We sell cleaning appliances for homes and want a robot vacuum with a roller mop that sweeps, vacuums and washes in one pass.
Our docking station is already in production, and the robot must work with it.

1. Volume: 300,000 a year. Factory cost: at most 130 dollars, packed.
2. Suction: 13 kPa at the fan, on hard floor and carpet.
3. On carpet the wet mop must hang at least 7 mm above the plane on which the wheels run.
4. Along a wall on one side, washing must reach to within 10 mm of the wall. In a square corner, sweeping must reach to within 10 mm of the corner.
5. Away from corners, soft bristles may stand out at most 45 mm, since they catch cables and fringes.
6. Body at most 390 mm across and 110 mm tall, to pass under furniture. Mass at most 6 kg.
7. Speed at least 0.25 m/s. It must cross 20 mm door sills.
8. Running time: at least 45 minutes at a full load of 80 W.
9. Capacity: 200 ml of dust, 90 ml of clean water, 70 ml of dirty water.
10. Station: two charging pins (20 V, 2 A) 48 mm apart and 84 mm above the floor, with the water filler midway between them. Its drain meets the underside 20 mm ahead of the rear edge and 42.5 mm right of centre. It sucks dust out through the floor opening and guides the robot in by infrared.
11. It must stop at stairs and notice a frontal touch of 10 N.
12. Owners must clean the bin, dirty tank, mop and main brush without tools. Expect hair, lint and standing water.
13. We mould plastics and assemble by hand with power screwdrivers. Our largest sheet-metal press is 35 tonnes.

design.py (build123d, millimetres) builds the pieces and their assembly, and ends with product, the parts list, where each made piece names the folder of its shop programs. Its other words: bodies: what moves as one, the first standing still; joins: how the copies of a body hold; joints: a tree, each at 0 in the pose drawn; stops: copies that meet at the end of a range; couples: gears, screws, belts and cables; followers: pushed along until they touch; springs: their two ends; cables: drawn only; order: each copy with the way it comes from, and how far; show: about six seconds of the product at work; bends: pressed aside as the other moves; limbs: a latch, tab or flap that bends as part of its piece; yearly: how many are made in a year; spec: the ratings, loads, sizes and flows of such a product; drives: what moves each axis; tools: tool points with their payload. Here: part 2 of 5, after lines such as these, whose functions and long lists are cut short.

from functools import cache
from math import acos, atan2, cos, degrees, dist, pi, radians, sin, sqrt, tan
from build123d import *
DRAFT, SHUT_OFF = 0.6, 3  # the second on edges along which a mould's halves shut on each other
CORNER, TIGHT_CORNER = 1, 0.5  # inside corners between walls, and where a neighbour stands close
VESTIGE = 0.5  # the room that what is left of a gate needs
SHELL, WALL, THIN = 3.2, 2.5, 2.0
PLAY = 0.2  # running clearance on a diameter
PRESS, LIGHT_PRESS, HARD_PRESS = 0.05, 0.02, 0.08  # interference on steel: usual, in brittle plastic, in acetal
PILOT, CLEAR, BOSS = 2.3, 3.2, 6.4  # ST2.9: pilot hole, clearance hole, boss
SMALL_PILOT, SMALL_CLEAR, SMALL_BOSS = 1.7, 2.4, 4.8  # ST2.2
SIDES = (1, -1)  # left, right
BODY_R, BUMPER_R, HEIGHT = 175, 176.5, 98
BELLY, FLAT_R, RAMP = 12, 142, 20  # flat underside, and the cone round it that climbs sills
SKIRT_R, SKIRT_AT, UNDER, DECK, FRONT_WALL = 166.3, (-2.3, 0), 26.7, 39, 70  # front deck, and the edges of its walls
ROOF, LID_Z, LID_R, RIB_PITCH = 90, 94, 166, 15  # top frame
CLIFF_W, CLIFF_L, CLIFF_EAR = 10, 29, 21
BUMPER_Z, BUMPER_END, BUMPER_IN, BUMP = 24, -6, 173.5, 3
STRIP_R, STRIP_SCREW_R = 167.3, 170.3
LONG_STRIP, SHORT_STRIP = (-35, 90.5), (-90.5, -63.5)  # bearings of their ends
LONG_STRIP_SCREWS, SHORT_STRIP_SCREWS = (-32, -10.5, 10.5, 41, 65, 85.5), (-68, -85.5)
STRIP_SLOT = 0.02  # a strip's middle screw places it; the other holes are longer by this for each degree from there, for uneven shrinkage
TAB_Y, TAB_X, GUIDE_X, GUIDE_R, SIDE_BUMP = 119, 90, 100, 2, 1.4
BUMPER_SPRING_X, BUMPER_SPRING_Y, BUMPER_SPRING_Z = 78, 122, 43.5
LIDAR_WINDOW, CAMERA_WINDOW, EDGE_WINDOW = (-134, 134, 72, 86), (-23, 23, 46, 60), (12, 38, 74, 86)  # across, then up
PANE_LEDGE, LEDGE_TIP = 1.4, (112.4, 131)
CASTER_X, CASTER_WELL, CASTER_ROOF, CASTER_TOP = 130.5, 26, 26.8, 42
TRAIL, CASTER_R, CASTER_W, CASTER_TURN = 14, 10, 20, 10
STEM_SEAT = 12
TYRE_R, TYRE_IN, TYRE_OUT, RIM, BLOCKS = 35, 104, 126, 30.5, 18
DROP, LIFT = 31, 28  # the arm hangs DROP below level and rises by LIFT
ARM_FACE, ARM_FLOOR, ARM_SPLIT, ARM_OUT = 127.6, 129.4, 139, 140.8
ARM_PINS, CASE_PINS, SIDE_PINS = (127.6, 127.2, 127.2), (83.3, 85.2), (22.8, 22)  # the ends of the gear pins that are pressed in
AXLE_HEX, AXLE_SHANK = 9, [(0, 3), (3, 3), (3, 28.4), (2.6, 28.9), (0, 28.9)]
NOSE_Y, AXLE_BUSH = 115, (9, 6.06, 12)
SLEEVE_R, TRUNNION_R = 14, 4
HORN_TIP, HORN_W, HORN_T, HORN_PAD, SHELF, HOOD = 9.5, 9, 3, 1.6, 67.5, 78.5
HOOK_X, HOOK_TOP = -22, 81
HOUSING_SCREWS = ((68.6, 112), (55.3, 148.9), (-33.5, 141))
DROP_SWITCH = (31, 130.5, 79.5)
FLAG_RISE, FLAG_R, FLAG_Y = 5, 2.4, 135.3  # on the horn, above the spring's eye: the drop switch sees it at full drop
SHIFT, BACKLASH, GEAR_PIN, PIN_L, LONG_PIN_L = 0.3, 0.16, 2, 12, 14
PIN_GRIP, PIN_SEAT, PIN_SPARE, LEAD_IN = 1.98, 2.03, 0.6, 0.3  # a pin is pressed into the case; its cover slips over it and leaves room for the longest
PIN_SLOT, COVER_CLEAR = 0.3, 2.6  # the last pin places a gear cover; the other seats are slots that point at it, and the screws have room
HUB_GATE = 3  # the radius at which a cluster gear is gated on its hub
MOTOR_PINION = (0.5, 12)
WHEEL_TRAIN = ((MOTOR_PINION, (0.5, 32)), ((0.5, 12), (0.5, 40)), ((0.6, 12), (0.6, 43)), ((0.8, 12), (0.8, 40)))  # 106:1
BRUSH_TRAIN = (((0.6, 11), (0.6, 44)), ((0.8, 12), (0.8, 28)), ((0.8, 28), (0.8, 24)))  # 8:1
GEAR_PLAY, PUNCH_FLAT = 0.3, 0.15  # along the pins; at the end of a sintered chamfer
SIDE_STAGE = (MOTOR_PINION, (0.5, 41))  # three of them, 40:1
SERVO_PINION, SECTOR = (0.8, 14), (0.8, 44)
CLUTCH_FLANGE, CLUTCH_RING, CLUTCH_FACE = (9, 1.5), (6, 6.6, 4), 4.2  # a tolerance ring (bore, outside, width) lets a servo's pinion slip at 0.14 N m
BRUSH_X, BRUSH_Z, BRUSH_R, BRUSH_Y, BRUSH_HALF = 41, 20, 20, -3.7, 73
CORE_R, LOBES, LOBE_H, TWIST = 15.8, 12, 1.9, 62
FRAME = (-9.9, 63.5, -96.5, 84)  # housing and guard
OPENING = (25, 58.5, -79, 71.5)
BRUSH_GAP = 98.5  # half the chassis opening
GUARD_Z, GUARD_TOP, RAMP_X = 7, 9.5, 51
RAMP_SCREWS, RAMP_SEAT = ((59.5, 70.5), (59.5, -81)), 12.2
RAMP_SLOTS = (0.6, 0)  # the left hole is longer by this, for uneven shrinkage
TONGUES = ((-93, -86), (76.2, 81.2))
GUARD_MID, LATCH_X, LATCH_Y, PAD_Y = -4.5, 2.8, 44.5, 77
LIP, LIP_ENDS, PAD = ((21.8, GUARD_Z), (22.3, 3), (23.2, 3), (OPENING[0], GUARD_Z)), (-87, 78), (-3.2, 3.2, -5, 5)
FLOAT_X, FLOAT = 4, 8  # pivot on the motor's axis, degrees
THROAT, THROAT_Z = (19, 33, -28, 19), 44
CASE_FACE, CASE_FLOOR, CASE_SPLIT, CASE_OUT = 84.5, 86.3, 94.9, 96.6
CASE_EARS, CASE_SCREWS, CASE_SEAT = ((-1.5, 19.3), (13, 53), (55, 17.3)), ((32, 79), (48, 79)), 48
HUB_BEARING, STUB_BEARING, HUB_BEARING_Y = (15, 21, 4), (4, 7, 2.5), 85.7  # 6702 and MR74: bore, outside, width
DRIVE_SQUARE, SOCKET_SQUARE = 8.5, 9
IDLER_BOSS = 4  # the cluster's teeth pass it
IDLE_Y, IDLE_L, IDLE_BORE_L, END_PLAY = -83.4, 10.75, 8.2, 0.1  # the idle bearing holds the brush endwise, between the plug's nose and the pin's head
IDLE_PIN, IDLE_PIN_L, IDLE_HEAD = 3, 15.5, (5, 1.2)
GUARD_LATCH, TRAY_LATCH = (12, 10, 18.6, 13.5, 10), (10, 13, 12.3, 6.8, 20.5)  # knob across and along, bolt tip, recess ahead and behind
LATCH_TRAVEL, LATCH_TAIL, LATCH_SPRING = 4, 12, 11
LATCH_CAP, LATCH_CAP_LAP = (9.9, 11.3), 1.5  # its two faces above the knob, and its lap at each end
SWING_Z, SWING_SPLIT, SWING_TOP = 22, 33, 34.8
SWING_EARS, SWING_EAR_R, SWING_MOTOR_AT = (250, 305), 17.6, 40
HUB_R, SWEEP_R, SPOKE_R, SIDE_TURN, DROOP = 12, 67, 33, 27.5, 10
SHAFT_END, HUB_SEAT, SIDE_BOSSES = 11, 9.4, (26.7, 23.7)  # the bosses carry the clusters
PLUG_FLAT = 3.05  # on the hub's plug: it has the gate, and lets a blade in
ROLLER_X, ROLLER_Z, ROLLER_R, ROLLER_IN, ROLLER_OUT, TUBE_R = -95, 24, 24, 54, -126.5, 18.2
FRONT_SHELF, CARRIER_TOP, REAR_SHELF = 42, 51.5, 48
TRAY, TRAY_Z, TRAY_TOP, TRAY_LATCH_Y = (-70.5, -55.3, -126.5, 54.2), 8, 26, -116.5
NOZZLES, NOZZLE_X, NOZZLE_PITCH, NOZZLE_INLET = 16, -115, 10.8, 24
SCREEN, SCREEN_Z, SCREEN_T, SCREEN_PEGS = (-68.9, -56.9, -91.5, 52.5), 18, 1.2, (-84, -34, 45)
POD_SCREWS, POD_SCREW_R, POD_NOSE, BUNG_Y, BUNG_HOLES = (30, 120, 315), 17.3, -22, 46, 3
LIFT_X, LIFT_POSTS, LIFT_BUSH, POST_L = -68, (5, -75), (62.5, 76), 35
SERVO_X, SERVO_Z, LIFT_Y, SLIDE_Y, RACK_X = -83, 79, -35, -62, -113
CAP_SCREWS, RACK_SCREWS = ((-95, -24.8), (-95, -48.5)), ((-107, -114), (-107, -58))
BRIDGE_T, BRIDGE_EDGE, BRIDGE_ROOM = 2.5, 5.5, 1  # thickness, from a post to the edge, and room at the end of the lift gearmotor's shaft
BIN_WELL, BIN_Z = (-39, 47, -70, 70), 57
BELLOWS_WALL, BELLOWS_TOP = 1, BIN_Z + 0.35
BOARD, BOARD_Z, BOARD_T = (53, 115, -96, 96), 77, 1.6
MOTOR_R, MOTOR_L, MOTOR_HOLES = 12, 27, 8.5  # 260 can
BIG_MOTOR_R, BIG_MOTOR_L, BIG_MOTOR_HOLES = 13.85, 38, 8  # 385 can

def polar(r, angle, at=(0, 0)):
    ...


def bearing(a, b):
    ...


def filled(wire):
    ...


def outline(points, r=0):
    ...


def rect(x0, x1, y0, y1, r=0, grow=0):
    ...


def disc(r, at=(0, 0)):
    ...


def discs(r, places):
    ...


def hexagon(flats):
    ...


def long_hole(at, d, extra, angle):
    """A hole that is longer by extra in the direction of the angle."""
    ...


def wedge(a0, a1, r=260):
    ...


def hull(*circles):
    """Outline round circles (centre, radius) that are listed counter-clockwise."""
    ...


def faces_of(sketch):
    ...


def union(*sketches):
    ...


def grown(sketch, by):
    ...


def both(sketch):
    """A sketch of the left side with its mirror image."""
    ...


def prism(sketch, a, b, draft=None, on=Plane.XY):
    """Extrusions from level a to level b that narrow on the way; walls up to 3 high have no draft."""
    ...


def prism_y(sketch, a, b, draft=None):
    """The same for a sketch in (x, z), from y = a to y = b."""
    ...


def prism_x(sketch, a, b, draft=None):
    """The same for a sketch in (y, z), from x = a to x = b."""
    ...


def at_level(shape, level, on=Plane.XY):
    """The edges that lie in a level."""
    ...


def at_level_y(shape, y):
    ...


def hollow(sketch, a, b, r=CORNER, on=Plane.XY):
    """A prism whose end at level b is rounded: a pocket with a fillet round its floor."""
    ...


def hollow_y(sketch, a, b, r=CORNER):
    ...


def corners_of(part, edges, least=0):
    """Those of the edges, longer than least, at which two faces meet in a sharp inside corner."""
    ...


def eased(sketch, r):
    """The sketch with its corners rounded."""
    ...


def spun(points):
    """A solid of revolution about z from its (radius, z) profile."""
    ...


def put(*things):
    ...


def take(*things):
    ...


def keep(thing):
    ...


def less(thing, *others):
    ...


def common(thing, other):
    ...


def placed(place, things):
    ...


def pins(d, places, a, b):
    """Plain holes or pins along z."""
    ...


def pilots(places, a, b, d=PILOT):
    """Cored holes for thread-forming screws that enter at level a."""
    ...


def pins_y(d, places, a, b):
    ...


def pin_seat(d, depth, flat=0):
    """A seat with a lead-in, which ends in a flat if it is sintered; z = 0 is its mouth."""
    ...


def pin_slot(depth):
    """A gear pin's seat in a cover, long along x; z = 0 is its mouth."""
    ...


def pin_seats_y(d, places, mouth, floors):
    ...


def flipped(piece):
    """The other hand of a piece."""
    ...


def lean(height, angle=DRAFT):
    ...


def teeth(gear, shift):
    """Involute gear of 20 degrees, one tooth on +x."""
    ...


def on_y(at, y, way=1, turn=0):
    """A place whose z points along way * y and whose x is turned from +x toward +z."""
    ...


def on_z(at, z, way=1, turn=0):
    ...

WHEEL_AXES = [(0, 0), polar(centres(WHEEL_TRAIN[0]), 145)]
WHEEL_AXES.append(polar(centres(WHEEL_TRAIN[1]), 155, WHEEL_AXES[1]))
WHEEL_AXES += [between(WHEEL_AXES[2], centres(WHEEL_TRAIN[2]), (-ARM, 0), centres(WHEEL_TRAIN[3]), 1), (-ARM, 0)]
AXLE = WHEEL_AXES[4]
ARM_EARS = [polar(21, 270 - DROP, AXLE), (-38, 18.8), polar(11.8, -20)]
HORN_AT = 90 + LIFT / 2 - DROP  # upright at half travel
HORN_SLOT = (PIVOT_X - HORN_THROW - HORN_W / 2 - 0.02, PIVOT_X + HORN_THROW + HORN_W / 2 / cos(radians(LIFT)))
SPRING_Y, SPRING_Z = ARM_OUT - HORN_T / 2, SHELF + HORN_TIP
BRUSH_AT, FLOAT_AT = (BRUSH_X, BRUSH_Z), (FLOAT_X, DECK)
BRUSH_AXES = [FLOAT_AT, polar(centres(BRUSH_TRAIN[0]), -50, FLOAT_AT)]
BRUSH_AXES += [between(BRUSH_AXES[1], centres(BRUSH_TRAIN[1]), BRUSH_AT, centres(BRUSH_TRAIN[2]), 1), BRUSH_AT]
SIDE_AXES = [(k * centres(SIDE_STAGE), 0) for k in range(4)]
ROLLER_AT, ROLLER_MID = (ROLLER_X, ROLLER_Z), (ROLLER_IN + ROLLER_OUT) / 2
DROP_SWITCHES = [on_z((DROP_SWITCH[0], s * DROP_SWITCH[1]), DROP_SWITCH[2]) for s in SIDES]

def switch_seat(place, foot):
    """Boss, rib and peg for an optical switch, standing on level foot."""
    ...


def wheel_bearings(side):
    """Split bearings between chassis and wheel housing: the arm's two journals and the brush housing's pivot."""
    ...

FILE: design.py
@cache
def make_key():
    """A soft key whose stem stands over the start switch."""
    with BuildPart() as key:
        put(spun([(0, HEIGHT), (6.4, HEIGHT), (6.98, HEIGHT - 0.6), (7.06, ROOF), (8.5, ROOF), (8.5, ROOF - 1.2), (5.6, ROOF - 1.2), (5.5, HEIGHT - 1.2), (1.9, HEIGHT - 1.2), (1.7, BOARD_Z + 6.8), (0, BOARD_Z + 6.8)]))
    return key.part


def bumper_radius(z):
    return BUMPER_R - lean(z - BUMPER_Z - 2)


def bumper_skin(depth=0):
    return spun([(0, 0), (bumper_radius(0) - depth, 0), (bumper_radius(130) - depth, 130), (0, 130)])


def pane_way(opening, grow, notched=False):
    """The notch in its lower edge is room for a pane's gate."""
    middle, low = (opening[0] + opening[1]) / 2, opening[2] - grow
    shape = union(rect(*opening, 3, grow), [rect(middle - 6, middle + 6, low - VESTIGE, low + 1)] * notched)
    return prism_y(shape, -190, -160) if opening == EDGE_WINDOW else prism_x(shape, 190, 100)


def pane_room(opening, gap=0):
    """An opening in the bumper, with the rebate on which its pane takes a blow."""
    return pane_way(opening, -gap) + less(pane_way(opening, PANE_LEDGE - gap, notched=not gap), bumper_skin(1.1 - gap))


def ledge_tips():
    """Blunts the lidar pane's ledge where its ends run out into the wall."""
    return common(pane_way(LIDAR_WINDOW, PANE_LEDGE / 2), prism(both(rect(LEDGE_TIP[0], 120, LEDGE_TIP[1], 140)), 60, HEIGHT, 0))


def bumper_wall(inside=0):
    """The bumper's wall as a whole ring; it is thickest at the tabs."""
    top = HEIGHT - 4.3
    return spun([(BUMPER_IN + 0.2 - inside, BUMPER_Z), (BUMPER_R - 1, BUMPER_Z), (BUMPER_R, BUMPER_Z + 2), (bumper_radius(top), top), (BUMPER_IN + lean(top - DECK) - inside, top), (BUMPER_IN - inside, DECK + PLAY)])


def swing_arch():
    """The swing arm's way out through the bumper."""
    return placed(Rot(0, 0, -49), prism_x(outline([(-40, BUMPER_Z - 1), (40, BUMPER_Z - 1), (31, SWING_TOP + 1.5), (-31, SWING_TOP + 1.5)]), 150, 190, 0))


@cache
def make_bumper():
    screws = [polar(STRIP_SCREW_R, a) for a in LONG_STRIP_SCREWS + SHORT_STRIP_SCREWS]
    tabs = union(rect(TAB_X + 0.6, 150, TAB_Y - 7, TAB_Y + 7), rect(-4, 6, 156, 180)) & disc(BUMPER_IN + 1)
    guide = hull(((GUIDE_X + 0.1, TAB_Y), GUIDE_R + 0.15), ((GUIDE_X + BUMP - SIDE_BUMP + 0.05, TAB_Y), GUIDE_R + SIDE_BUMP))  # pear-shaped: a blow on the flank cams the tab back
    with BuildPart() as bumper:
        put(bumper_wall())
        keep(prism(rect(BUMPER_END, 190, -190, 190), BUMPER_Z, HEIGHT, SHUT_OFF))  # its ends lean like the top frame's edges
        take(swing_arch())
        put(prism([hull((at, SMALL_BOSS / 2), (polar(BUMPER_IN + 0.4, bearing((0, 0), at)), 1.4)) for at in screws], DECK + PLAY, BUMPER_Z + WALL), prism(both(tabs), DECK + PLAY, DECK + 2.7))
        put(prism(both(outline([(TAB_X + 0.2, TAB_Y + 6.8), (TAB_X + 0.2, TAB_Y - 6.8), (TAB_X + 9, TAB_Y - 6.8), (TAB_X + 9, TAB_Y - 5), (TAB_X + 2, TAB_Y - 5), (TAB_X + 2, TAB_Y + 6.8)])), DECK + 2, 50),
            prism_x(discs(1.6, [(s * BUMPER_SPRING_Y, BUMPER_SPRING_Z) for s in SIDES]), TAB_X + 1, TAB_X - 4, 0))
        take(prism(both(guide), DECK, DECK + 3), pilots(screws, BUMPER_Z + WALL, 35, SMALL_PILOT))
        take([pane_room(opening) for opening in (LIDAR_WINDOW, CAMERA_WINDOW, EDGE_WINDOW)], ledge_tips())
    return bumper.part


def window(opening):
    """A pane that fills an opening in the bumper"""
    with BuildPart() as pane:
        put(common(bumper_wall(-0.2), pane_room(opening, 0.05)))
    return pane.part


@cache
def make_lidar_window():
    return window(LIDAR_WINDOW)


@cache
def make_camera_window():
    return window(CAMERA_WINDOW)


@cache
def make_edge_window():
    return window(EDGE_WINDOW)


def bumper_strip(ends, bearings):
    middle = bearings[len(bearings) // 2]
    holes = lambda d: [long_hole(polar(STRIP_SCREW_R, a), d, round(STRIP_SLOT * abs(a - middle), 1), a + 90) for a in bearings]
    with BuildPart() as strip:
        put(prism((wedge(*ends) & disc(BUMPER_IN - 0.1)) - disc(STRIP_R), BUMPER_Z, BUMPER_Z + WALL))
        take(prism(holes(4.3), BUMPER_Z, BUMPER_Z + 1.2), prism(holes(SMALL_CLEAR), BUMPER_Z, BUMPER_Z + WALL))
    return strip.part


@cache
def make_long_strip():
    return bumper_strip(LONG_STRIP, LONG_STRIP_SCREWS)


@cache
def make_short_strip():
    return bumper_strip(SHORT_STRIP, SHORT_STRIP_SCREWS)


@cache
def make_cliff_window():
    with BuildPart() as pane:
        put(prism(rect(-CLIFF_W / 2, CLIFF_W / 2, -CLIFF_L / 2, CLIFF_L / 2, 1.4, -0.25), 0, -3, 1), prism(rect(-CLIFF_W / 2 + 0.25, CLIFF_W / 2 - 0.25, -CLIFF_L / 2 - 1.5, CLIFF_L / 2 + 1.5, 1), 0, 1.4, 1))
        take(prism(rect(-3.2, 3.2, -12.6, 12.6, 0.5), 1.4, -1.6, 1))
    return pane.part


# ---------------------------------------------------------------- caster

def caster_cone(inset, bottom, top=CASTER_ROOF - 1.6):
    oval = lambda x, a, b, z: Wire([Edge.make_spline([(x + (a - inset) * cos(k * pi / 8), (b - inset) * sin(k * pi / 8), z) for k in range(16)], periodic=True)])
    return Solid.make_loft([oval(-10, 12.2, 16.5, bottom), oval(-5, 18, 19.6, 15), oval(-1.5, 22.3, 21.5, top)])


@cache
def make_caster_body():
    top, side = CASTER_ROOF - 1.6, CASTER_W / 2 + 0.5
    pocket = rect(-30, -TRAIL + CASTER_R + 0.8, -side, side, 1)
    with BuildPart() as body:
        put(caster_cone(0, 6.5))
        take(less(caster_cone(1.9, 8.5, top + 0.3), prism(grown(pocket, 1.8), 5, 2 * CASTER_R + 2.6), prism(union(disc(4), rect(-6, 0, -2, 2)), 5, top + 1)))
        take(prism(pocket, 5, 2 * CASTER_R + 0.8), pins(4 - PRESS, [(0, 0)], top - STEM_SEAT, top), prism(disc(2.05), top, top - STEM_SEAT / 2), prism(disc(1.9), top - STEM_SEAT, 9.5), pins_y(3 - PRESS, [(-TRAIL, CASTER_R)], -25, 25))
        take(prism(both(rect(-TRAIL - 1, -TRAIL + 1, side - 1, side + 3.5)), 6, 7.6))
    return body.part


@cache
def make_caster_roller():
    half, bore = CASTER_W / 2, 1.5 + PLAY / 3
    with BuildPart() as roller:
        with BuildSketch(Plane.XZ):
            with BuildLine():
                Polyline((CASTER_R - 2.2, half), (bore + lean(half), half), (bore, 0), (bore + lean(half), -half), (CASTER_R - 2.2, -half))
                ThreePointArc((CASTER_R - 2.2, -half), (CASTER_R, 0), (CASTER_R - 2.2, half))
            make_face()
        revolve(axis=Axis.Z)
        take([prism(disc(6.4) - disc(3.4), s * half, s * 1) for s in SIDES])
    return roller.part


COLLAR, CLIP_GROOVE = CASTER_ROOF - 1.6, 3.2
STEM_END = COLLAR - STEM_SEAT + 0.2
STEM = [(0, STEM_END), (1.7, STEM_END), (2, STEM_END + 0.5), (2, COLLAR), (3.8, COLLAR), (3.8, COLLAR + 1.5), (2, COLLAR + 1.5), (2, CASTER_TOP + 0.2), (CLIP_GROOVE / 2, CASTER_TOP + 0.2),
        (CLIP_GROOVE / 2, CASTER_TOP + 0.85), (2, CASTER_TOP + 0.85), (2, CASTER_TOP + 2.1), (1.7, CASTER_TOP + 2.5), (0, CASTER_TOP + 2.5)]


@cache
def make_caster_stem():
    with BuildPart() as stem:
        put(spun(STEM))
    return stem.part


# ---------------------------------------------------------------- gears

def pinion(gear, bore, length, flat=0):
    """The mouth of its bore is at z = 0."""
    with BuildPart() as part:
        put(prism(teeth(gear, SHIFT), 0, length, 0))
        take(pin_seat(bore, length, flat))
    return part.part


def web(gear, hub, z0, z1):
    """The recess that leaves a wheel its hub, web and rim."""
    m, z = gear
    return prism(disc(m * (z / 2 - 1.25 - SHIFT) - 1.4) - disc(hub), z0, z1)


def gate_race():
    """The groove round a pin in which a cluster's gate runs clear; z = 0 is the wall's face"""
    return prism(disc(HUB_GATE + 0.8) - disc(HUB_GATE - 0.7), 0, VESTIGE)


def cluster(wheel, small, face, length):
    """A wheel with the next stage's pinion on it."""
    with BuildPart() as part:
        put(prism(teeth(wheel, -SHIFT), 0, face, 0), prism(teeth(small, SHIFT), face, length, 0))
        take(web(wheel, HUB_GATE + 0.6, 0, face - 1.8), pins(GEAR_PIN + PLAY, [(0, 0)], 0, length))
    return part.part


def d_shape(d, flat):
    return disc(d / 2) - rect(-d, d, flat - d / 2, d)


@cache
def make_motor_pinion():
    return pinion(MOTOR_PINION, 2 - PRESS, 4)


@cache
def make_brush_pinion():
    return pinion(BRUSH_TRAIN[0][0], 2.3 - PRESS, 4)


@cache
def make_servo_pinion():
    return pinion(SERVO_PINION, CLUTCH_RING[1], CLUTCH_FACE, PUNCH_FLAT)


CLUTCH_HUB = ((disc(CLUTCH_FLANGE[0] / 2), CLUTCH_FLANGE[1]), (disc(CLUTCH_RING[0] / 2), CLUTCH_FLANGE[1] + CLUTCH_FACE))  # outline and end of each level
THIRD_GEAR = ((teeth(WHEEL_TRAIN[2][1], -SHIFT), 3.8), (teeth(WHEEL_TRAIN[3][0], SHIFT), 9))
AXLE_GEAR = ((teeth(WHEEL_TRAIN[3][1], -SHIFT), 4.6), (disc(6.5), 9.2))
CLUTCH_BORE, THIRD_BORE, AXLE_BORE, AXLE_SOCKET = d_shape(3.04, 2.54), GEAR_PIN + PLAY / 2, disc(3 - LIGHT_PRESS / 2), hexagon(AXLE_HEX + 0.05)


@cache
def make_clutch_hub():
    """Bonded on a gearmotor's D shaft; the pinion slips on it when the mop or the side brush is struck."""
    with BuildPart() as hub:
        put([prism(level, 0, end, 0) for level, end in CLUTCH_HUB])
        take(prism(CLUTCH_BORE, 0, CLUTCH_HUB[1][1], 0))
    return hub.part


@cache
def make_first_gear():
    return cluster(WHEEL_TRAIN[0][1], WHEEL_TRAIN[1][0], 3.8, 9)


@cache
def make_second_gear():
    return cluster(WHEEL_TRAIN[1][1], WHEEL_TRAIN[2][0], 3.8, 9)


@cache
def make_third_gear():
    """Sintered, like the axle gear. Its pores are filled with oil, so that it is its own bush."""
    with BuildPart() as gear:
        put([prism(level, 0, end, 0) for level, end in THIRD_GEAR])
        take(pin_seat(THIRD_BORE, THIRD_GEAR[1][1], PUNCH_FLAT))
    return gear.part


@cache
def make_axle_gear():
    """z = 0 is its outboard face."""
    with BuildPart() as gear:
        put([prism(level, 0, end, 0) for level, end in AXLE_GEAR])
        take(prism(AXLE_SOCKET, 0, AXLE_SHANK[0][1], 0), prism(AXLE_BORE, 0, AXLE_GEAR[1][1], 0))
    return gear.part


@cache
def make_brush_cluster():
    return cluster(BRUSH_TRAIN[0][1], BRUSH_TRAIN[1][0], 3.3, 8)


@cache
def make_brush_idler():
    with BuildPart() as gear:
        put(prism(teeth(BRUSH_TRAIN[1][1], -SHIFT), 0, 4, 0))
        take(web(BRUSH_TRAIN[1][1], 3, 0, 2), pins(GEAR_PIN + PLAY, [(0, 0)], 0, 4))
    return gear.part


@cache
def make_brush_gear():
    """Its hub and its stub run in ball bearings, and the hub has the socket for the brush; z = 0 is its outboard face."""
    face, hub, stub, half = CASE_SPLIT - GEAR_PLAY, HUB_BEARING[0] / 2, STUB_BEARING[0] / 2, SOCKET_SQUARE / 2
    seat = (face - HUB_BEARING_Y - HUB_BEARING[2], face - HUB_BEARING_Y - 1.2)
    with BuildPart() as gear:
        put(prism(teeth(BRUSH_TRAIN[2][1], SHIFT), 0, 4, 0), prism(disc(hub + 0.85), 4, seat[0], 10), prism(disc(hub + LIGHT_PRESS / 2), *seat, 0), prism(disc(hub - 0.02), seat[1], 20, 1))
        put(prism(disc(stub + 0.4), 0, -GEAR_PLAY), spun([(0, 0), (stub + LIGHT_PRESS / 2, 0), (stub + LIGHT_PRESS / 2, -2.4), (stub - LEAD_IN, -2.7), (0, -2.7)]))
        take(prism(rect(-half, half, -half, half, 1), 20, 2.4), prism(rect(-half, half, -half, half, 1.3, 0.3), 20, 18.6, 12))
    return gear.part

@cache
def make_side_cluster():
    return cluster(SIDE_STAGE[1], SIDE_STAGE[0], 2.7, 5.8)


@cache
def make_side_gear():
    """The last wheel in the swing arm, with the brush's hexagon shaft."""
    with BuildPart() as gear:
        put(prism(teeth(SIDE_STAGE[1], -SHIFT), 23.7, 26.5, 0), prism(disc(2.3), 26.5, SWING_TOP - 0.2), prism(disc(3.4), 23.7, 17.8), prism(hexagon(5.6), 17.8, SHAFT_END))
        take(pilots([(0, 0)], SHAFT_END, 26, SMALL_PILOT))
    return gear.part


# ---------------------------------------------------------------- wheel modules

def arm_outline(inset=0):
    return hull((WHEEL_AXES[0], 15.6 - inset), (WHEEL_AXES[2], 12.6 - inset), (AXLE, 19.2 - inset))


def motor_holes(toward, r=MOTOR_HOLES, at=(0, 0)):
    return [polar(r, toward + a, at) for a in (90, 270)]


def around(at, a0, a1):
    return wedge(a0, a1).moved(Pos(*at))


@cache
def make_left_arm():
    """Gear case, motor sleeve, axle nose and fender."""
    fender = around(AXLE, 80, 191) & disc(TYRE_R + 3.4, AXLE)
    ears, edge = discs(SMALL_BOSS / 2 + 0.3, ARM_EARS), TYRE_IN - 1.2
    with BuildPart() as arm:
        put(prism_y(union(arm_outline(), ears[0]), ARM_SPLIT, ARM_FACE), prism_y(fender - arm_outline(1), ARM_FACE, ARM_FLOOR))
        put(prism_y(fender, ARM_FACE, edge))
        take(hollow_y(disc(TYRE_R + 1.2 + lean(ARM_FACE - edge), AXLE), edge, ARM_FACE))
        put(prism_y(disc(6.6, AXLE), ARM_FACE, NOSE_Y))
        fillet(corners_of(arm, at_level_y(arm, ARM_FACE) + at_level_y(arm, ARM_FLOOR), 20), CORNER)
        put(prism_y(disc(15), ARM_FACE, 102.1), prism_y(disc(SLEEVE_R), 102.1, 99.1), prism_y(discs(2.6, WHEEL_AXES[2:4]), ARM_FACE, ARM_PINS[1] - 0.7))
        fillet(corners_of(arm, at_level_y(arm, ARM_FACE)), 0.45)
        take(hollow_y(arm_outline(1.8) - ears, ARM_SPLIT, ARM_FLOOR), prism_y(disc(MOTOR_R + 0.45), 99, ARM_FACE))
        take(pins_y(6.6, [AXLE], NOSE_Y, NOSE_Y + 1), pins_y(AXLE_BUSH[0] - PRESS, [AXLE], NOSE_Y + 1, NOSE_Y + 7), prism_y(disc(4.57, AXLE), ARM_FLOOR, NOSE_Y + 6),
             pins_y(6.3, [(0, 0)], ARM_FACE, ARM_FLOOR), pins_y(2.2, motor_holes(145), ARM_FACE, ARM_FLOOR),
             pin_seats_y(PIN_GRIP, WHEEL_AXES[1:4], ARM_FLOOR, ARM_PINS), prism_y(discs(SMALL_PILOT / 2 + 0.04, ARM_EARS), ARM_SPLIT, ARM_FLOOR + 1))
        take(placed(on_y(WHEEL_AXES[1], ARM_FLOOR, -1), gate_race()))
    return arm.part


@cache
def make_left_arm_cover():
    """With the outer journal, the horn for the spring and the flag for the drop switch."""
    knee = polar((SHELF - DECK) / cos(radians(LIFT / 2)), HORN_AT)
    tip = polar(HORN_TIP, 90 - DROP, knee)
    flag = polar(FLAG_RISE, 90 - DROP, tip)
    horn = union([hull((at, HORN_W / 2), (knee, HORN_W / 2)) for at in (polar(10, HORN_AT), tip)], hull((tip, HORN_W / 2 - 0.1), (flag, FLAG_R + 0.3)))
    root, floor = hull((polar(6, HORN_AT), 9.5), (polar(21, HORN_AT), HORN_W / 2 - 0.1)), ARM_PINS[0] + LONG_PIN_L + PIN_SPARE
    with BuildPart() as cover:
        put(prism_y(union(arm_outline(), disc(SMALL_BOSS / 2 + 0.3, ARM_EARS[0]), horn, root), ARM_SPLIT, ARM_OUT), prism_y(horn - disc(23.5), ARM_OUT - HORN_T, ARM_SPLIT), prism_y(root, ARM_OUT, ARM_OUT + HORN_PAD))
        put(prism_y(disc(5.5), ARM_OUT, 143.2), prism_y(disc(TRUNNION_R), 143.2, 146.2), prism_y(discs(2.6, WHEEL_AXES[1:4]), ARM_OUT, floor + 0.7), prism_y(disc(FLAG_R, flag), ARM_OUT - HORN_T, FLAG_Y))
        take(prism_y(disc(FLAG_R / 2, flag), ARM_OUT, FLAG_Y + THIN))
        take(prism_y(disc(2.4), 146.2, ARM_OUT), pins_y(COVER_CLEAR, ARM_EARS, 130, 150), pins_y(SMALL_CLEAR, [tip], 130, 150), pin_seats_y(PIN_SEAT, [WHEEL_AXES[3]], ARM_SPLIT, [floor]))
        take([placed(on_y(at, ARM_SPLIT, 1, bearing(at, WHEEL_AXES[3])), pin_slot(floor - ARM_SPLIT)) for at in WHEEL_AXES[1:3]], placed(on_y(WHEEL_AXES[2], ARM_SPLIT, 1), gate_race()))
    return cover.part


def wheel_room(grow=0):
    bays = (((-46.9, 62.9, 101.7, 131.2), HOOD - 3), ((-27.5, 63, 125, 143.6), SHELF - THIN))
    return [hollow(rect(*plan, CORNER + 1, grow), DECK, top + grow)[0] for plan, top in bays]


@cache
def make_left_wheel_housing():
    slot = rect(*HORN_SLOT, FLAG_Y - 0.3, SPRING_Y + 2.2)
    ears = [hull((at, 3.6), (root, 3.6)) for at, root in zip(HOUSING_SCREWS, ((62, 112), (HOUSING_SCREWS[1][0], 143), (-28, 141)))]
    with BuildPart() as housing:
        put(prism(rect(-49.4, 65.6, 98.7, 134.2, 2), DECK, HOOD), prism(rect(-29.8, 65.4, 128, 146, 2), DECK, SHELF))
        fillet(corners_of(housing, housing.edges(), 20), CORNER)
        put(prism(ears, DECK, DECK + WALL), prism(disc(3.05, (HOOK_X, SPRING_Y)), SHELF - 1, HOOK_TOP))
        take(wheel_room())
        put(prism(disc(BOSS / 2 - 0.3, DROP_SWITCH), HOOD - 1, HOOD - 6), switch_seat(DROP_SWITCHES[0], HOOD))
        take(prism(slot, SHELF - 2.5, SHELF + 0.5), pilots([(HOOK_X, SPRING_Y)], HOOK_TOP, SHELF), wheel_bearings(1))
        take(pins(CLEAR, HOUSING_SCREWS, DECK, DECK + WALL), pilots([DROP_SWITCH], DROP_SWITCH[2], HOOD - 6))
    return housing.part


@cache
def make_right_arm():
    return flipped(make_left_arm())


@cache
def make_right_arm_cover():
    return flipped(make_left_arm_cover())


@cache
def make_right_wheel_housing():
    return flipped(make_left_wheel_housing())


@cache
def make_wheel():
    """z = 0 is its inboard face."""
    width = TYRE_OUT - TYRE_IN
    ribs = [rect(0, RIM, -0.6, 0.6).moved(Rot(0, 0, 60 * k)) for k in range(6)]
    bays = [eased(Sketch([bay]), CORNER + 0.5) for bay in (disc(RIM - 2.2) - disc(5.2) - ribs).faces()]
    with BuildPart() as wheel:
        put(prism(disc(RIM), width, 0))
        take(prism(disc(RIM - 2.2), width, 8), hollow(bays, width, 2.2))
        put(prism(disc(5.3), 7, 10.7))
        take(pins(6 - PRESS, [(0, 0)], 5.7, 10.7), prism(disc(2.9), 5.7, 1.6))
    return wheel.part


@cache
def make_tyre():
    width, pitch = TYRE_OUT - TYRE_IN, 360 / BLOCKS
    block = outline([(RIM + 1.5, -3.9), (TYRE_R - 0.15, -3.1), (TYRE_R - 0.02, -1.3), (TYRE_R - 0.4, -1), (TYRE_R, -0.7), (TYRE_R, 0.7), (TYRE_R - 0.4, 1), (TYRE_R - 0.02, 1.3), (TYRE_R - 0.15, 3.1), (RIM + 1.5, 3.9)])
    row = lambda first: union(disc(TYRE_R - 2.3), [block.moved(Rot(0, 0, first + pitch * k)) for k in range(BLOCKS)])
    with BuildPart() as tyre:
        put(prism(row(0), 0, width / 2, 0), prism(row(pitch / 2), width / 2, width, 0))
        take(prism(disc(RIM), width, 0))
    return tyre.part


@cache
def make_axle():
    """Hexagon head for the gear, knurled tip for the wheel; z = 0 is the top of its head."""
    with BuildPart() as axle:
        put(prism(hexagon(AXLE_HEX), 0, AXLE_SHANK[0][1], 0), spun(AXLE_SHANK))
    return axle.part


# ---------------------------------------------------------------- latches

def latch_seat(latch):
    """What a host adds for a latch, and takes from above and below: origin under the knob, bolt toward +y."""
    across, along, tip, ahead, behind = latch
    half, back = across / 2 + 0.35, LATCH_TAIL + LATCH_SPRING
    guides = both(rect(-back - 1, -back + 3.5, 2.1, 3.4))
    channel = rect(-half, half, -back, tip + 3) - [g.moved(Rot(0, 0, 90)) for g in faces_of(guides)]
    below = prism(rect(-half, half, -behind, ahead, 0.8), 0, 4) + prism(rect(-half + 0.1, half - 0.1, -along / 2 - LATCH_TRAVEL - 0.05, along / 2 + 0.05), 4, 5.5, 1)
    room = prism(channel, 5.5, 22, -DRAFT)
    room += prism([rect(s * 0.8, s * (half - 0.3), -back + 4, -behind - 1.6) for s in SIDES], 5.5, 2.5, 1) if behind < 15 else []
    return prism(rect(-half - 1.5, half + 1.5, -back - 1.6, ahead + 1.6), 1, 9.9), room, below


def latch_slider(latch):
    across, along, tip, *_ = latch
    half = across / 2 - 0.15
    with BuildPart() as slider:
        put([prism(rect(-half, half, -LATCH_TAIL, tip), 6.9, z, DRAFT) for z in (5.6, 9.7)], prism(rect(-half + 0.1, half - 0.1, -along / 2, along / 2, 0.8), 5.6, 0.4), prism(rect(-1.1, 1.1, -LATCH_TAIL - 3, -LATCH_TAIL + 1), 6.9, 8.5))
        take(prism(rect(-half + 1.5, half - 1.5, -1, 1, 0.5), 0, 0.9) if latch == GUARD_LATCH else [], prism_x(outline([(tip - 2.5, 9.8), (tip + 0.1, 7), (tip + 0.1, 9.8)]), -9, 9, 0))
        take(prism(rect(-half + 1.3, half - 1.3, -LATCH_TAIL + 1.4, tip - 4), 9.7, 7), prism(rect(-half + 1.5, half - 1.5, -along / 2 + 1.5, along / 2 - 1.5), 7, 1.9))
    return slider.part


def latch_cap(latch):
    across, _, _, ahead, _ = latch
    with BuildPart() as cap:
        put(prism(rect(-across / 2 - 1.1, across / 2 + 1.1, -LATCH_TAIL - LATCH_SPRING - LATCH_CAP_LAP, ahead + LATCH_CAP_LAP), *LATCH_CAP), prism(rect(-1.5, 1.5, -LATCH_TAIL - LATCH_SPRING + 0.3, -LATCH_TAIL - 5), LATCH_CAP[0], 9.7))
    return cap.part


GUARD_LATCHES = [on_z((LATCH_X, GUARD_MID + s * LATCH_Y), GUARD_Z, turn=90 - 90 * s) for s in SIDES]
TRAY_X = (TRAY[0] + TRAY[1]) / 2
TRAY_LATCH_AT = on_z((TRAY_X, TRAY_LATCH_Y), TRAY_Z, turn=180)
PADS = [(LATCH_X + 1, GUARD_MID + k * PAD_Y) for k in (-1, 0, 1)]


@cache
def make_guard_latch():
    return latch_slider(GUARD_LATCH)


@cache
def make_tray_latch():
    return latch_slider(TRAY_LATCH)


@cache
def make_guard_latch_cap():
    return latch_cap(GUARD_LATCH)


@cache
def make_tray_latch_cap():
    """Its end wall shuts the tray's notch above the bolt and is welded in with it, so that water on the cap runs inward"""
    (under, top), end, rim = LATCH_CAP, TRAY_LATCH[3] + LATCH_CAP_LAP, TRAY_TOP - TRAY_Z
    notch = placed(TRAY_LATCH_AT.inverse(), common(bolt_way(), prism(rect(*TRAY), TRAY_TOP, TRAY_Z)))
    with BuildPart() as cap:
        put(latch_cap(TRAY_LATCH), common(notch, prism_x(outline([(end, under), (end + THIN, under), (end + THIN, rim), (end + lean(rim - top, SHUT_OFF), rim), (end, top)]), -9, 9, 0)))
    return cap.part


# ---------------------------------------------------------------- main brush

def arch(r, z0):
    """Section of the brush chamber."""
    left, right, flare = (BRUSH_X - r, BRUSH_Z), (BRUSH_X + r, BRUSH_Z), lean(BRUSH_Z - z0)
    skirt = Wire.make_polygon([left, (left[0] - flare, z0), (right[0] + flare, z0), right], close=False)
    return filled(Wire([*skirt.edges(), Edge.make_three_point_arc(right, (BRUSH_X, BRUSH_Z + r), left)]))


def ramp_section(low, high):
    """A strip of the slope at the front of the brush frame, low to high above its underside."""
    rise = (BELLY - GUARD_Z) / (FRAME[1] - RAMP_X)
    return lambda x: outline([(RAMP_X, GUARD_Z + low), (x, GUARD_Z + low + rise * (x - RAMP_X)), (x, GUARD_Z + high + rise * (x - RAMP_X)), (RAMP_X, GUARD_Z + high)])


def ramp_pads(grow=0):
    return prism(discs(3.25 + grow, RAMP_SCREWS), 8, RAMP_SEAT + THIN)


def ramp_holes(d):
    return [long_hole(at, d, extra, 90) for at, extra in zip(RAMP_SCREWS, RAMP_SLOTS)]


def brush_rooms():
    """The chamber, the rooms at its ends, the throat and the slots for the brush's shafts."""
    vault, idle_end = lambda plan: common(prism(plan, 8, 50), prism_y(arch(BRUSH_R + 1, 8), -99, 99, 0)), (FRAME[2] + THIN, -83.2)
    rooms = vault([rect(10, 70, -81, 73.4), rect(10, 70, 75.4, FRAME[3] - THIN), rect(10, 34, *idle_end), rect(48, 70, *idle_end)])
    rooms = [room.fillet(CORNER, [e for e in room.edges() if e.bounding_box().size.Z > 1]) for room in rooms] + vault(rect(35.8, 46.2, *idle_end))  # the last fits the idle bearing
    slot = lambda r, flare: union(disc(r, BRUSH_AT), outline([(BRUSH_X - r, BRUSH_Z), (BRUSH_X - r - flare, 5), (BRUSH_X + r + flare, 5), (BRUSH_X + r, BRUSH_Z)]))
    return [rooms, prism(rect(*THROAT, 1.5), 8, THROAT_Z), prism_y(slot(3, 0.3), -84, -80, 0),
            prism_y(slot(HUB_BEARING[0] / 2 + 0.4, lean(BRUSH_Z - 5, SHUT_OFF)), 72, 90, 0)]


def brush_sweep(half):
    return pins_y(2 * BRUSH_R + 0.4, [BRUSH_AT], BRUSH_Y - half, BRUSH_Y + half)


@cache
def make_brush_housing():
    x0, _, y0, y1 = FRAME
    base, stop = GUARD_TOP + 0.1, DECK + (BIN_Z - THIN - DECK - (BRUSH_X + 1 - FLOAT_X) * sin(radians(FLOAT))) / cos(radians(FLOAT))
    shell = prism_y(arch(BRUSH_R + 2.8, base), -99, 99, 0)
    combs = [rect(a, b, y - 0.8, y + 0.8) for a, b in ((THROAT[0] - 1, THROAT[0] + 3.5), (THROAT[1] - 3.5, THROAT[1] + 1)) for y in range(-22, 18, 7)]
    with BuildPart() as housing:
        put(common(shell, prism(rect(10, 70, y0, y1), base, 50)), prism(rect(x0, 19, y0 + 0.3, y1 - 0.3), base, 12.4), prism(rect(x0, x0 + 2, y0 + 0.3, y1 - 0.3), 12.4, 19))
        put(prism(rect(-3, 19, y0 + 0.3, y0 + 3), 12.4, DECK + 5), prism_y(disc(3, FLOAT_AT), -BRUSH_GAP + 0.1, -101.5), prism_y(disc(4.5, FLOAT_AT), y0 + 1, -BRUSH_GAP + 0.1, 2), prism(rect(*THROAT, 3, THIN), 12, THROAT_Z))
        fillet(corners_of(housing, at_level(housing, 12.4), 15), CORNER)
        put(prism([rect(BRUSH_X - 1, BRUSH_X + 1, y, y + 10) for y in (-50, 35)], BRUSH_Z + 22, stop), prism(discs(BOSS / 2, CASE_SCREWS), BRUSH_Z + 19, CASE_SEAT - THIN))
        take(brush_rooms())
        inside = prism([rect(x - 2.3, x + 4, y - 2.3, y + 3.4, 1) for x, y in RAMP_SCREWS], 36, RAMP_SEAT + THIN) + prism(rect(BRUSH_X - 0.9, BRUSH_X + 0.9, y0 + 1, -83), 43, BRUSH_Z + 5.1)
        put(common(inside, prism_y(arch(BRUSH_R + 2, base), -99, 99, 0)), less(prism(combs, THROAT_Z, 25), pins_y(2 * BRUSH_R + 1.2, [BRUSH_AT], -99, 99)))
        take(prism_y(ramp_section(-5, 2.6)(66), -99, 99, 0), [placed(at, prism(rect(-8.1, 8.1, -25, GUARD_LATCH[3] + 1.9), 2.6, 5.5)) for at in GUARD_LATCHES])
        take(ramp_pads(0.2), pilots(RAMP_SCREWS, RAMP_SEAT + THIN, 24, SMALL_PILOT), pilots(CASE_SCREWS, CASE_SEAT - THIN, 37), prism_y(disc(1.4, FLOAT_AT), -102, y0 + 1.5))
    return housing.part


@cache
def make_brush_ramp():
    with BuildPart() as ramp:
        put(common(prism_y(ramp_section(0, WALL)(FRAME[1]), -99, 99, 0), prism(rect(RAMP_X, FRAME[1] + 1, *FRAME[2:]) - rect(40, OPENING[1], *OPENING[2:], 4), 5, 16, 0)))
        put(less(ramp_pads(), prism_y(ramp_section(-5, 0)(66), -99, 99, 0)))
        take(prism(ramp_holes(4.3), 5, RAMP_SEAT, 0), prism(ramp_holes(SMALL_CLEAR), 5, 16, 0), prism_y(ramp_section(-1, 0.8)(61), 79, 82.5, 0), brush_sweep(BRUSH_HALF - 3))
    return ramp.part


@cache
def make_brush_guard():
    x0, _, y0, y1 = FRAME
    box, *room = latch_seat(GUARD_LATCH)
    seams = [rect(x0, 21.5, y - 0.3, y + 0.3) for y in (-88, 78.5)] + [rect(21, 21.6, -88.3, 78.8)]  # the latch plate is one piece with the guard
    with BuildPart() as guard:
        put(prism(rect(x0 + 0.2, RAMP_X - 0.2, y0, y1) - rect(OPENING[0], 60, *OPENING[2:]), GUARD_Z, GUARD_TOP))
        take(prism_y(outline([(x0, GUARD_Z - 0.1), (x0 + 4, GUARD_Z - 0.1), (x0, GUARD_Z + 1.3)]), y0, y1, 0))
        put([placed(at, box) for at in GUARD_LATCHES], prism(rect(38, 44, -90, -88), GUARD_TOP, BRUSH_Z - 5.1))
        put([prism_y(outline([(48.6, 9), (RAMP_X - 0.2, 9), (RAMP_X - 0.2, 9.6), (54.5, 11.1), (54.5, 12.6), (48.8, 12.6)]), *span, 0) for span in TONGUES])
        take([placed(at, room) for at in GUARD_LATCHES], prism([rect(x - 3.4, x + 3.4, y - 5.2, y + 5.2, 0.6) for x, y in PADS], GUARD_Z, GUARD_Z + 0.5))
        take(prism(union(seams), GUARD_Z, GUARD_Z + 0.4), prism(rect(22.5, RAMP_X, 79, 82.5), GUARD_Z, GUARD_Z + 0.8), brush_sweep(BRUSH_HALF - 3))
    return guard.part


@cache
def make_guard_lip():
    with BuildPart() as lip:
        put(prism_y(outline(LIP), *LIP_ENDS, 0))
    return lip.part


@cache
def make_guard_pad():
    with BuildPart() as pad:
        put(prism(rect(*PAD, 0.6), 0, 1.5))
    return pad.part


def twisted(wire, half, first=0):
    """A section swept from the middle to both ends, turning by TWIST on each way."""
    return [Solid.make_loft([wire.moved(Pos(0, 0, s * half * k / 6) * Rot(0, 0, first + TWIST * half / BRUSH_HALF * k / 6)) for k in range(7)]) for s in SIDES]


def core_radius(angle):
    return CORE_R - LOBE_H * (1 + cos(radians(LOBES * angle))) / 2


def core_bores():
    return [hollow(disc(CORE_R - LOBE_H - 1.9), s * BRUSH_HALF, s * 1) for s in SIDES]


@cache
def make_brush_core():
    wave = Wire([Edge.make_spline([polar(core_radius(a), a) for a in [k * 360 / LOBES / 4 for k in range(LOBES * 4)]], periodic=True)])
    with BuildPart() as core:
        put(twisted(wave, BRUSH_HALF))
        take(core_bores())
    return core.part


def brush_row(tip):
    """A row that stands in a groove of the core."""
    foot = [polar(core_radius(a) + 0.08, a) for a in (4, 0, -4)]
    with BuildPart() as row:
        put(twisted(Wire.make_polygon(foot + [(BRUSH_R - 0.1, -tip / 2), (BRUSH_R - 0.1, tip / 2)]), BRUSH_HALF - 4, -TWIST / 2))
    return row.part


@cache
def make_brush_blade():
    return brush_row(1.4)


@cache
def make_bristle_row():
    return brush_row(4)


def brush_plug(drive):
    """z = 0 is the end of the core."""
    bore, face = CORE_R - LOBE_H - 1.95, VESTIGE + 1.3
    with BuildPart() as plug:
        put(prism(disc(CORE_R), VESTIGE, face), prism(disc(bore), VESTIGE, -5))
        fillet(corners_of(plug, plug.edges()), TIGHT_CORNER)
        take(hollow(disc(bore - 1.6) - disc(4 if drive else 3.2), -5, 0))
        if drive:
            square = rect(0, 0, 0, 0, 1.2, DRIVE_SQUARE / 2)  # 4.5 of it drives; its play lets the brush tilt by 6 degrees to come out
            put(prism(square, face, 11.2), prism(grown(square, -lean(11.2 - face)), 11.2, 13.7, 12))
            fillet(corners_of(plug, at_level(plug, face)), CORNER)
            take(hollow(disc(2.4), -5, 12))
        else:
            nose = BRUSH_Y - BRUSH_HALF - IDLE_Y - END_PLAY
            put(prism(disc(2.6), face, nose))
            fillet(corners_of(plug, at_level(plug, face)), TIGHT_CORNER)
            take(pins(IDLE_PIN - 2 * LIGHT_PRESS, [(0, 0)], -1, nose), prism(disc(1.65), -5, -2.4))
    return plug.part


@cache
def make_drive_plug():
    return brush_plug(True)


@cache
def make_idle_plug():
    return brush_plug(False)


@cache
def make_idle_bearing():
    with BuildPart() as block:
        put(prism(rect(-5, 5, -5, 5, 1), 0, IDLE_L))
        take(pins(IDLE_PIN + PLAY, [(0, 0)], 0, IDLE_BORE_L), prism(disc(IDLE_HEAD[0] / 2 + 0.5), IDLE_L, IDLE_BORE_L, 2))
    return block.part


def idle_pin_profile():
    """z = 0 is the face under its head."""
    r, (head, height) = IDLE_PIN / 2, IDLE_HEAD
    return [(0, -IDLE_PIN_L), (r - LEAD_IN, -IDLE_PIN_L), (r, 0.5 - IDLE_PIN_L), (r, 0), (head / 2, 0), (head / 2, height - LEAD_IN), (head / 2 - LEAD_IN, height), (0, height)]


@cache
def make_idle_pin():
    """Its knurled end is pressed into the plug until the end play is left; its head keeps the bearing on the brush."""
    with BuildPart() as pin:
        put(spun(idle_pin_profile()))
    return pin.part


def case_outline(inset=0):
    gears = hull((BRUSH_AXES[0], 13 - inset), (BRUSH_AXES[1], 16.2 - inset), (BRUSH_AT, 12.7 - inset), (BRUSH_AXES[2], 14.6 - inset))
    return union(gears, rect(6, 49, GUARD_Z + 0.3, BRUSH_Z, 0, -inset))


def skid():
    x0, x1, *_ = FRAME
    return outline([(x0 + 0.2, GUARD_Z + 1.3), (x0 + 4, GUARD_Z), (RAMP_X, GUARD_Z), (x1, BELLY), (x1, BELLY + 2.2), (RAMP_X - 0.4, GUARD_Z + 2), (x0 + 4, GUARD_Z + 2), (x0 + 0.2, GUARD_Z + 3.3)])


@cache
def make_gear_case():
    """The brush's gear case; its skid is the left strip of the brush frame."""
    ears = discs(SMALL_BOSS / 2 + 0.3, CASE_EARS)
    plate = outline([(FRAME[0] + 1, 9.6), (FRAME[0] + 4.5, 8), (RAMP_X, 8), (FRAME[1] - 1, 12.8), (FRAME[1] - 1, 26), (54, CASE_SEAT), (0, CASE_SEAT), (FRAME[0] + 1, 34)])
    idler, mouth = CASE_SPLIT - 4.5, HUB_BEARING_Y + HUB_BEARING[2] + LEAD_IN
    with BuildPart() as case:
        put(prism_y(union(plate, case_outline(0.8), disc(2.5, CASE_EARS[1])), CASE_FACE, CASE_FLOOR), prism_y(skid(), CASE_FACE, CASE_OUT))
        fillet(corners_of(case, at_level_y(case, CASE_FLOOR)), TIGHT_CORNER)
        put(prism_y(union(case_outline(), ears) & rect(-20, 70, 8, 70), CASE_FLOOR, CASE_SPLIT), prism_y(rect(27, 53, CASE_SEAT - THIN, CASE_SEAT), CASE_FACE, 75.5))
        fillet(corners_of(case, [e for e in at_level_y(case, CASE_FLOOR) if (e @ 0.5).X > BRUSH_X and (e @ 0.5).Z > BRUSH_Z]), TIGHT_CORNER)
        take(hollow_y(eased(case_outline(1.7) - ears, CORNER + 0.3), CASE_SPLIT, CASE_FLOOR))
        put(prism_y(disc(IDLER_BOSS / 2, BRUSH_AXES[2]), CASE_FLOOR, idler), prism_y(disc(HUB_BEARING[1] / 2 + 1.7, BRUSH_AT), CASE_FLOOR, mouth), prism_y(disc(2.3, BRUSH_AXES[1]), CASE_FACE, CASE_PINS[0] - 0.8))
        take(pins_y(HUB_BEARING[1] - 2, [BRUSH_AT], CASE_FACE, CASE_FLOOR), pin_seats_y(HUB_BEARING[1] - PRESS, [BRUSH_AT], mouth, [HUB_BEARING_Y]))
        take(pins_y(10.1, [FLOAT_AT], CASE_FACE, CASE_FLOOR), pins_y(2.7, motor_holes(-50, BIG_MOTOR_HOLES, FLOAT_AT), CASE_FACE, CASE_FLOOR),
             [pin_seats_y(PIN_GRIP, [at], y, [floor]) for at, y, floor in zip(BRUSH_AXES[1:], (CASE_FLOOR, idler), CASE_PINS)], prism_y(discs(SMALL_PILOT / 2 + 0.04, CASE_EARS), CASE_SPLIT, CASE_FLOOR + 1),
             prism([hull(((x, y), CLEAR / 2), ((x, 70), CLEAR / 2 + 0.2)) for x, y in CASE_SCREWS], CASE_SEAT - 2.5, CASE_SEAT + 0.5), placed(on_y(BRUSH_AXES[1], CASE_FLOOR, -1), gate_race()))
    return case.part


@cache
def make_gear_cover():
    with BuildPart() as cover:
        put(prism_y(union(case_outline(), discs(SMALL_BOSS / 2 + 0.3, CASE_EARS)) & rect(-20, 70, GUARD_Z + 2.2, 70), CASE_SPLIT, CASE_OUT), prism_y(disc(4.5, FLOAT_AT), CASE_OUT, BRUSH_GAP - 0.1), prism_y(disc(3, FLOAT_AT), BRUSH_GAP - 0.1, 101.4))
        put(prism_y([*discs(2.4, BRUSH_AXES[1:3]), disc(STUB_BEARING[1] / 2 + 1.7, BRUSH_AT)], CASE_OUT, BRUSH_GAP - 0.2))
        take(pin_seats_y(STUB_BEARING[1] - PRESS, [BRUSH_AT], CASE_SPLIT, [CASE_SPLIT + STUB_BEARING[2]]), pins_y(STUB_BEARING[1] - 1.2, [BRUSH_AT], 90, 99))
        take(prism_y(disc(1.6, FLOAT_AT), 101.4, CASE_OUT), pins_y(COVER_CLEAR, CASE_EARS, 90, 99), pin_seats_y(PIN_SEAT, [BRUSH_AXES[2]], CASE_SPLIT, [CASE_PINS[1] + PIN_L + PIN_SPARE]))
        take(placed(on_y(BRUSH_AXES[1], CASE_SPLIT, 1, bearing(*BRUSH_AXES[1:3])), pin_slot(CASE_PINS[0] + LONG_PIN_L + PIN_SPARE - CASE_SPLIT)))
    return cover.part


def bellows_room(wall=0):
    folds = ((THROAT_Z, 0), (THROAT_Z + 1.5, 0), (50.5, 3), (55.5, 0.4), (BELLOWS_TOP, 0.4))
    return Solid.make_loft([rect(*THROAT, 1.5 + out + wall, out + wall).face().outer_wire().moved(Pos(0, 0, z)) for z, out in folds], ruled=True)


@cache
def make_bellows():
    with BuildPart() as bellows:
        put(bellows_room(BELLOWS_WALL))
        take(bellows_room())
    return bellows.part


# ---------------------------------------------------------------- side brush, drawn along the arm about its pivot

def swing_outline(inset=0):
    return hull((SIDE_AXES[0], SLEEVE_R - inset), (SIDE_AXES[3], 12.8 - inset))


@cache
def make_swing_arm():
    ears = [polar(SWING_EAR_R, a) for a in SWING_EARS]
    with BuildPart() as arm:
        put(prism(swing_outline(), SWING_SPLIT, SWING_Z), prism([hull((at, SMALL_BOSS / 2), (polar(13.6, a), 1)) for at, a in zip(ears, SWING_EARS)], SWING_SPLIT - 2, SWING_Z), prism(disc(5, SIDE_AXES[3]), SWING_Z, 17.8))
        fillet(corners_of(arm, at_level(arm, SWING_Z)), TIGHT_CORNER)
        take(hollow(swing_outline(1.5), SWING_SPLIT, SWING_Z + 1.5, TIGHT_CORNER))
        put(prism(disc(2.1, SIDE_AXES[1]), SWING_Z + 1, SIDE_BOSSES[0]), prism(disc(2.2, SIDE_AXES[2]), SIDE_PINS[1] - 0.6, SIDE_BOSSES[1]))
        take(pins(6.95, [SIDE_AXES[3]], 17, 24), pins(1.4, [SIDE_AXES[2]], 17, 24), [placed(on_z(at, top, -1), pin_seat(PIN_GRIP, top - z)) for at, top, z in zip(SIDE_AXES[1:], SIDE_BOSSES, SIDE_PINS)], pins(SMALL_PILOT, ears, SWING_Z + 1.5, SWING_SPLIT))
    return arm.part


def swing_seats():
    """The seats of the two gear pins in the swing arm's cover."""
    first, second = (z + PIN_L + PIN_SPARE for z in SIDE_PINS)
    return placed(on_z(SIDE_AXES[1], SWING_SPLIT), pin_slot(first - SWING_SPLIT)) + placed(on_z(SIDE_AXES[2], 29.7), pin_seat(PIN_SEAT, second - 29.7))


@cache
def make_swing_cover():
    """With the motor sleeve that the arm turns on, and the toothed sector."""
    ears, pitch = [polar(SWING_EAR_R, a) for a in SWING_EARS], 360 / SECTOR[1]
    sector = teeth(SECTOR, -SHIFT) & wedge(11.5 * pitch, 22.5 * pitch)
    with BuildPart() as cover:
        put(prism(union(swing_outline(), sector, disc(15.6), discs(3.3, ears)), SWING_SPLIT, SWING_TOP), prism([f - swing_outline(-0.2) for f in (sector, *discs(3.3, ears))], SWING_SPLIT, SWING_SPLIT - 2))
        put(prism(disc(15.2), SWING_TOP, DECK - WALL - PLAY, 10), prism(disc(SLEEVE_R), SWING_TOP, 52), prism(disc(2.1, SIDE_AXES[2]), SWING_TOP + 0.4, 29.7))
        take(prism(disc(MOTOR_R + 0.3), 52, SWING_TOP), pins(6.3, [(0, 0)], 30, 36), pins(2.2, motor_holes(0), 30, 36), pins(4.75, [SIDE_AXES[3]], 30, 36),
             swing_seats(), placed(on_z(SIDE_AXES[1], SWING_SPLIT), gate_race()), pins(SMALL_CLEAR, ears, 30, 36), pins(4.4, ears, SWING_SPLIT, 40))
    return cover.part


TUFT_AT = Pos(SPOKE_R, 0, 5.2) * Rot(0, DROOP, 0)


@cache
def make_tuft():
    """A fan of bristles; origin at the end of its spoke."""
    reach, tips = SWEEP_R - SPOKE_R, []
    for k in range(-2, 3):
        tips += [(reach - abs(k) * 0.6, 2.3 * k - 0.8), (reach - abs(k) * 0.6, 2.3 * k + 0.8), (reach * 0.45, 1.15 * k + 0.57)]
    with BuildPart() as tuft:
        put(prism(outline([(-5, -1.3), (0, -1.3), *tips[:-1], (0, 1.3), (-5, 1.3)]), -1, 1))
    return tuft.part


def tufts():
    return [placed(Rot(0, 0, 120 * k) * TUFT_AT, make_tuft()) for k in range(3)]


@cache
def make_side_brush():
    spoke = outline([(4, 6.2), (22, 4.8), (SPOKE_R - 0.2, 3.2), (SPOKE_R + 0.2, 7.2), (22, 8.4), (14, 10), (HUB_R + 0.3, 13), (HUB_R, 18), (4, 18)])
    with BuildPart() as brush:
        with BuildSketch(Plane.XZ):
            with BuildLine():
                Polyline((HUB_R, 18), (HUB_R, 21), (0, 21), (0, 6), (4.4, 6))
                ThreePointArc((4.4, 6), (9.9, 10.6), (HUB_R, 18))
            make_face()
        revolve(axis=Axis.Z)
        put([placed(Rot(0, 0, 120 * k), prism_y(spoke, -2.4, 2.4, 0)) for k in range(3)])
        take(spun([(4.6, 17.6), (4.8, 10), (7, 10.5), (9.6, 15), (10.2, 21), (0, 21), (0, 17.6)]), prism(hexagon(5.62), 17.8, SHAFT_END), pins(SMALL_CLEAR, [(0, 0)], 5, 12), pins(7, [(0, 0)], 5, HUB_SEAT), tufts())
    return brush.part


@cache
def make_brush_plug():
    """Covers the side brush's screw; the soft hub grips it."""
    with BuildPart() as plug:
        put(spun([(0, 5.7), (2.6, 5.8), (3.6, 6.4), (3.6, 8.8), (3.3, HUB_SEAT), (2.4, HUB_SEAT), (2.3, 7.2), (0, 7.2)]))
        take(prism(rect(PLUG_FLAT, 5, -3, 3), 5, HUB_SEAT, 0))
    return plug.part


# ---------------------------------------------------------------- mop

ROOF_LINE = ((-75.3, FRONT_SHELF - THIN), (-80.3, CARRIER_TOP - THIN), (-104, CARRIER_TOP - THIN), (-107, REAR_SHELF - THIN))

NOZZLE_YS = [ROLLER_MID + (k - (NOZZLES - 1) / 2) * NOZZLE_PITCH for k in range(NOZZLES)]
POD_HOLES = [polar(POD_SCREW_R, a, ROLLER_AT) for a in POD_SCREWS]
POSTS_AT, SCREEN_AT = [(LIFT_X, y) for y in LIFT_POSTS], [(TRAY_X, y) for y in SCREEN_PEGS]
BRIDGE, SERVO_CAP = (LIFT_X - BRIDGE_EDGE, LIFT_X + BRIDGE_EDGE, LIFT_POSTS[1] - BRIDGE_EDGE, LIFT_POSTS[0] + BRIDGE_EDGE), (SERVO_X - 25.6, SERVO_X + 1.6, SLIDE_Y - 7.7, CAP_SCREWS[0][1] + 5)
CATCH_AT, CATCH_Y, BEARING_Y = (-110.5, 15), -112.8, ROLLER_OUT + 1


def carrier_room():
    plan = outline([(-54.9, -126.9), (-54.9, 59.5), (-108.9, 59.5), (-120.6, 51.9), (-120.6, -140), (-70.9, -140), (-70.9, -126.9)])
    return common(prism(plan, TRAY_Z, CARRIER_TOP), prism_y(outline([(-50, 0), (-50, FRONT_SHELF - THIN), *ROOF_LINE, (-126, REAR_SHELF - THIN), (-126, 0)]), -150, 70, 0))
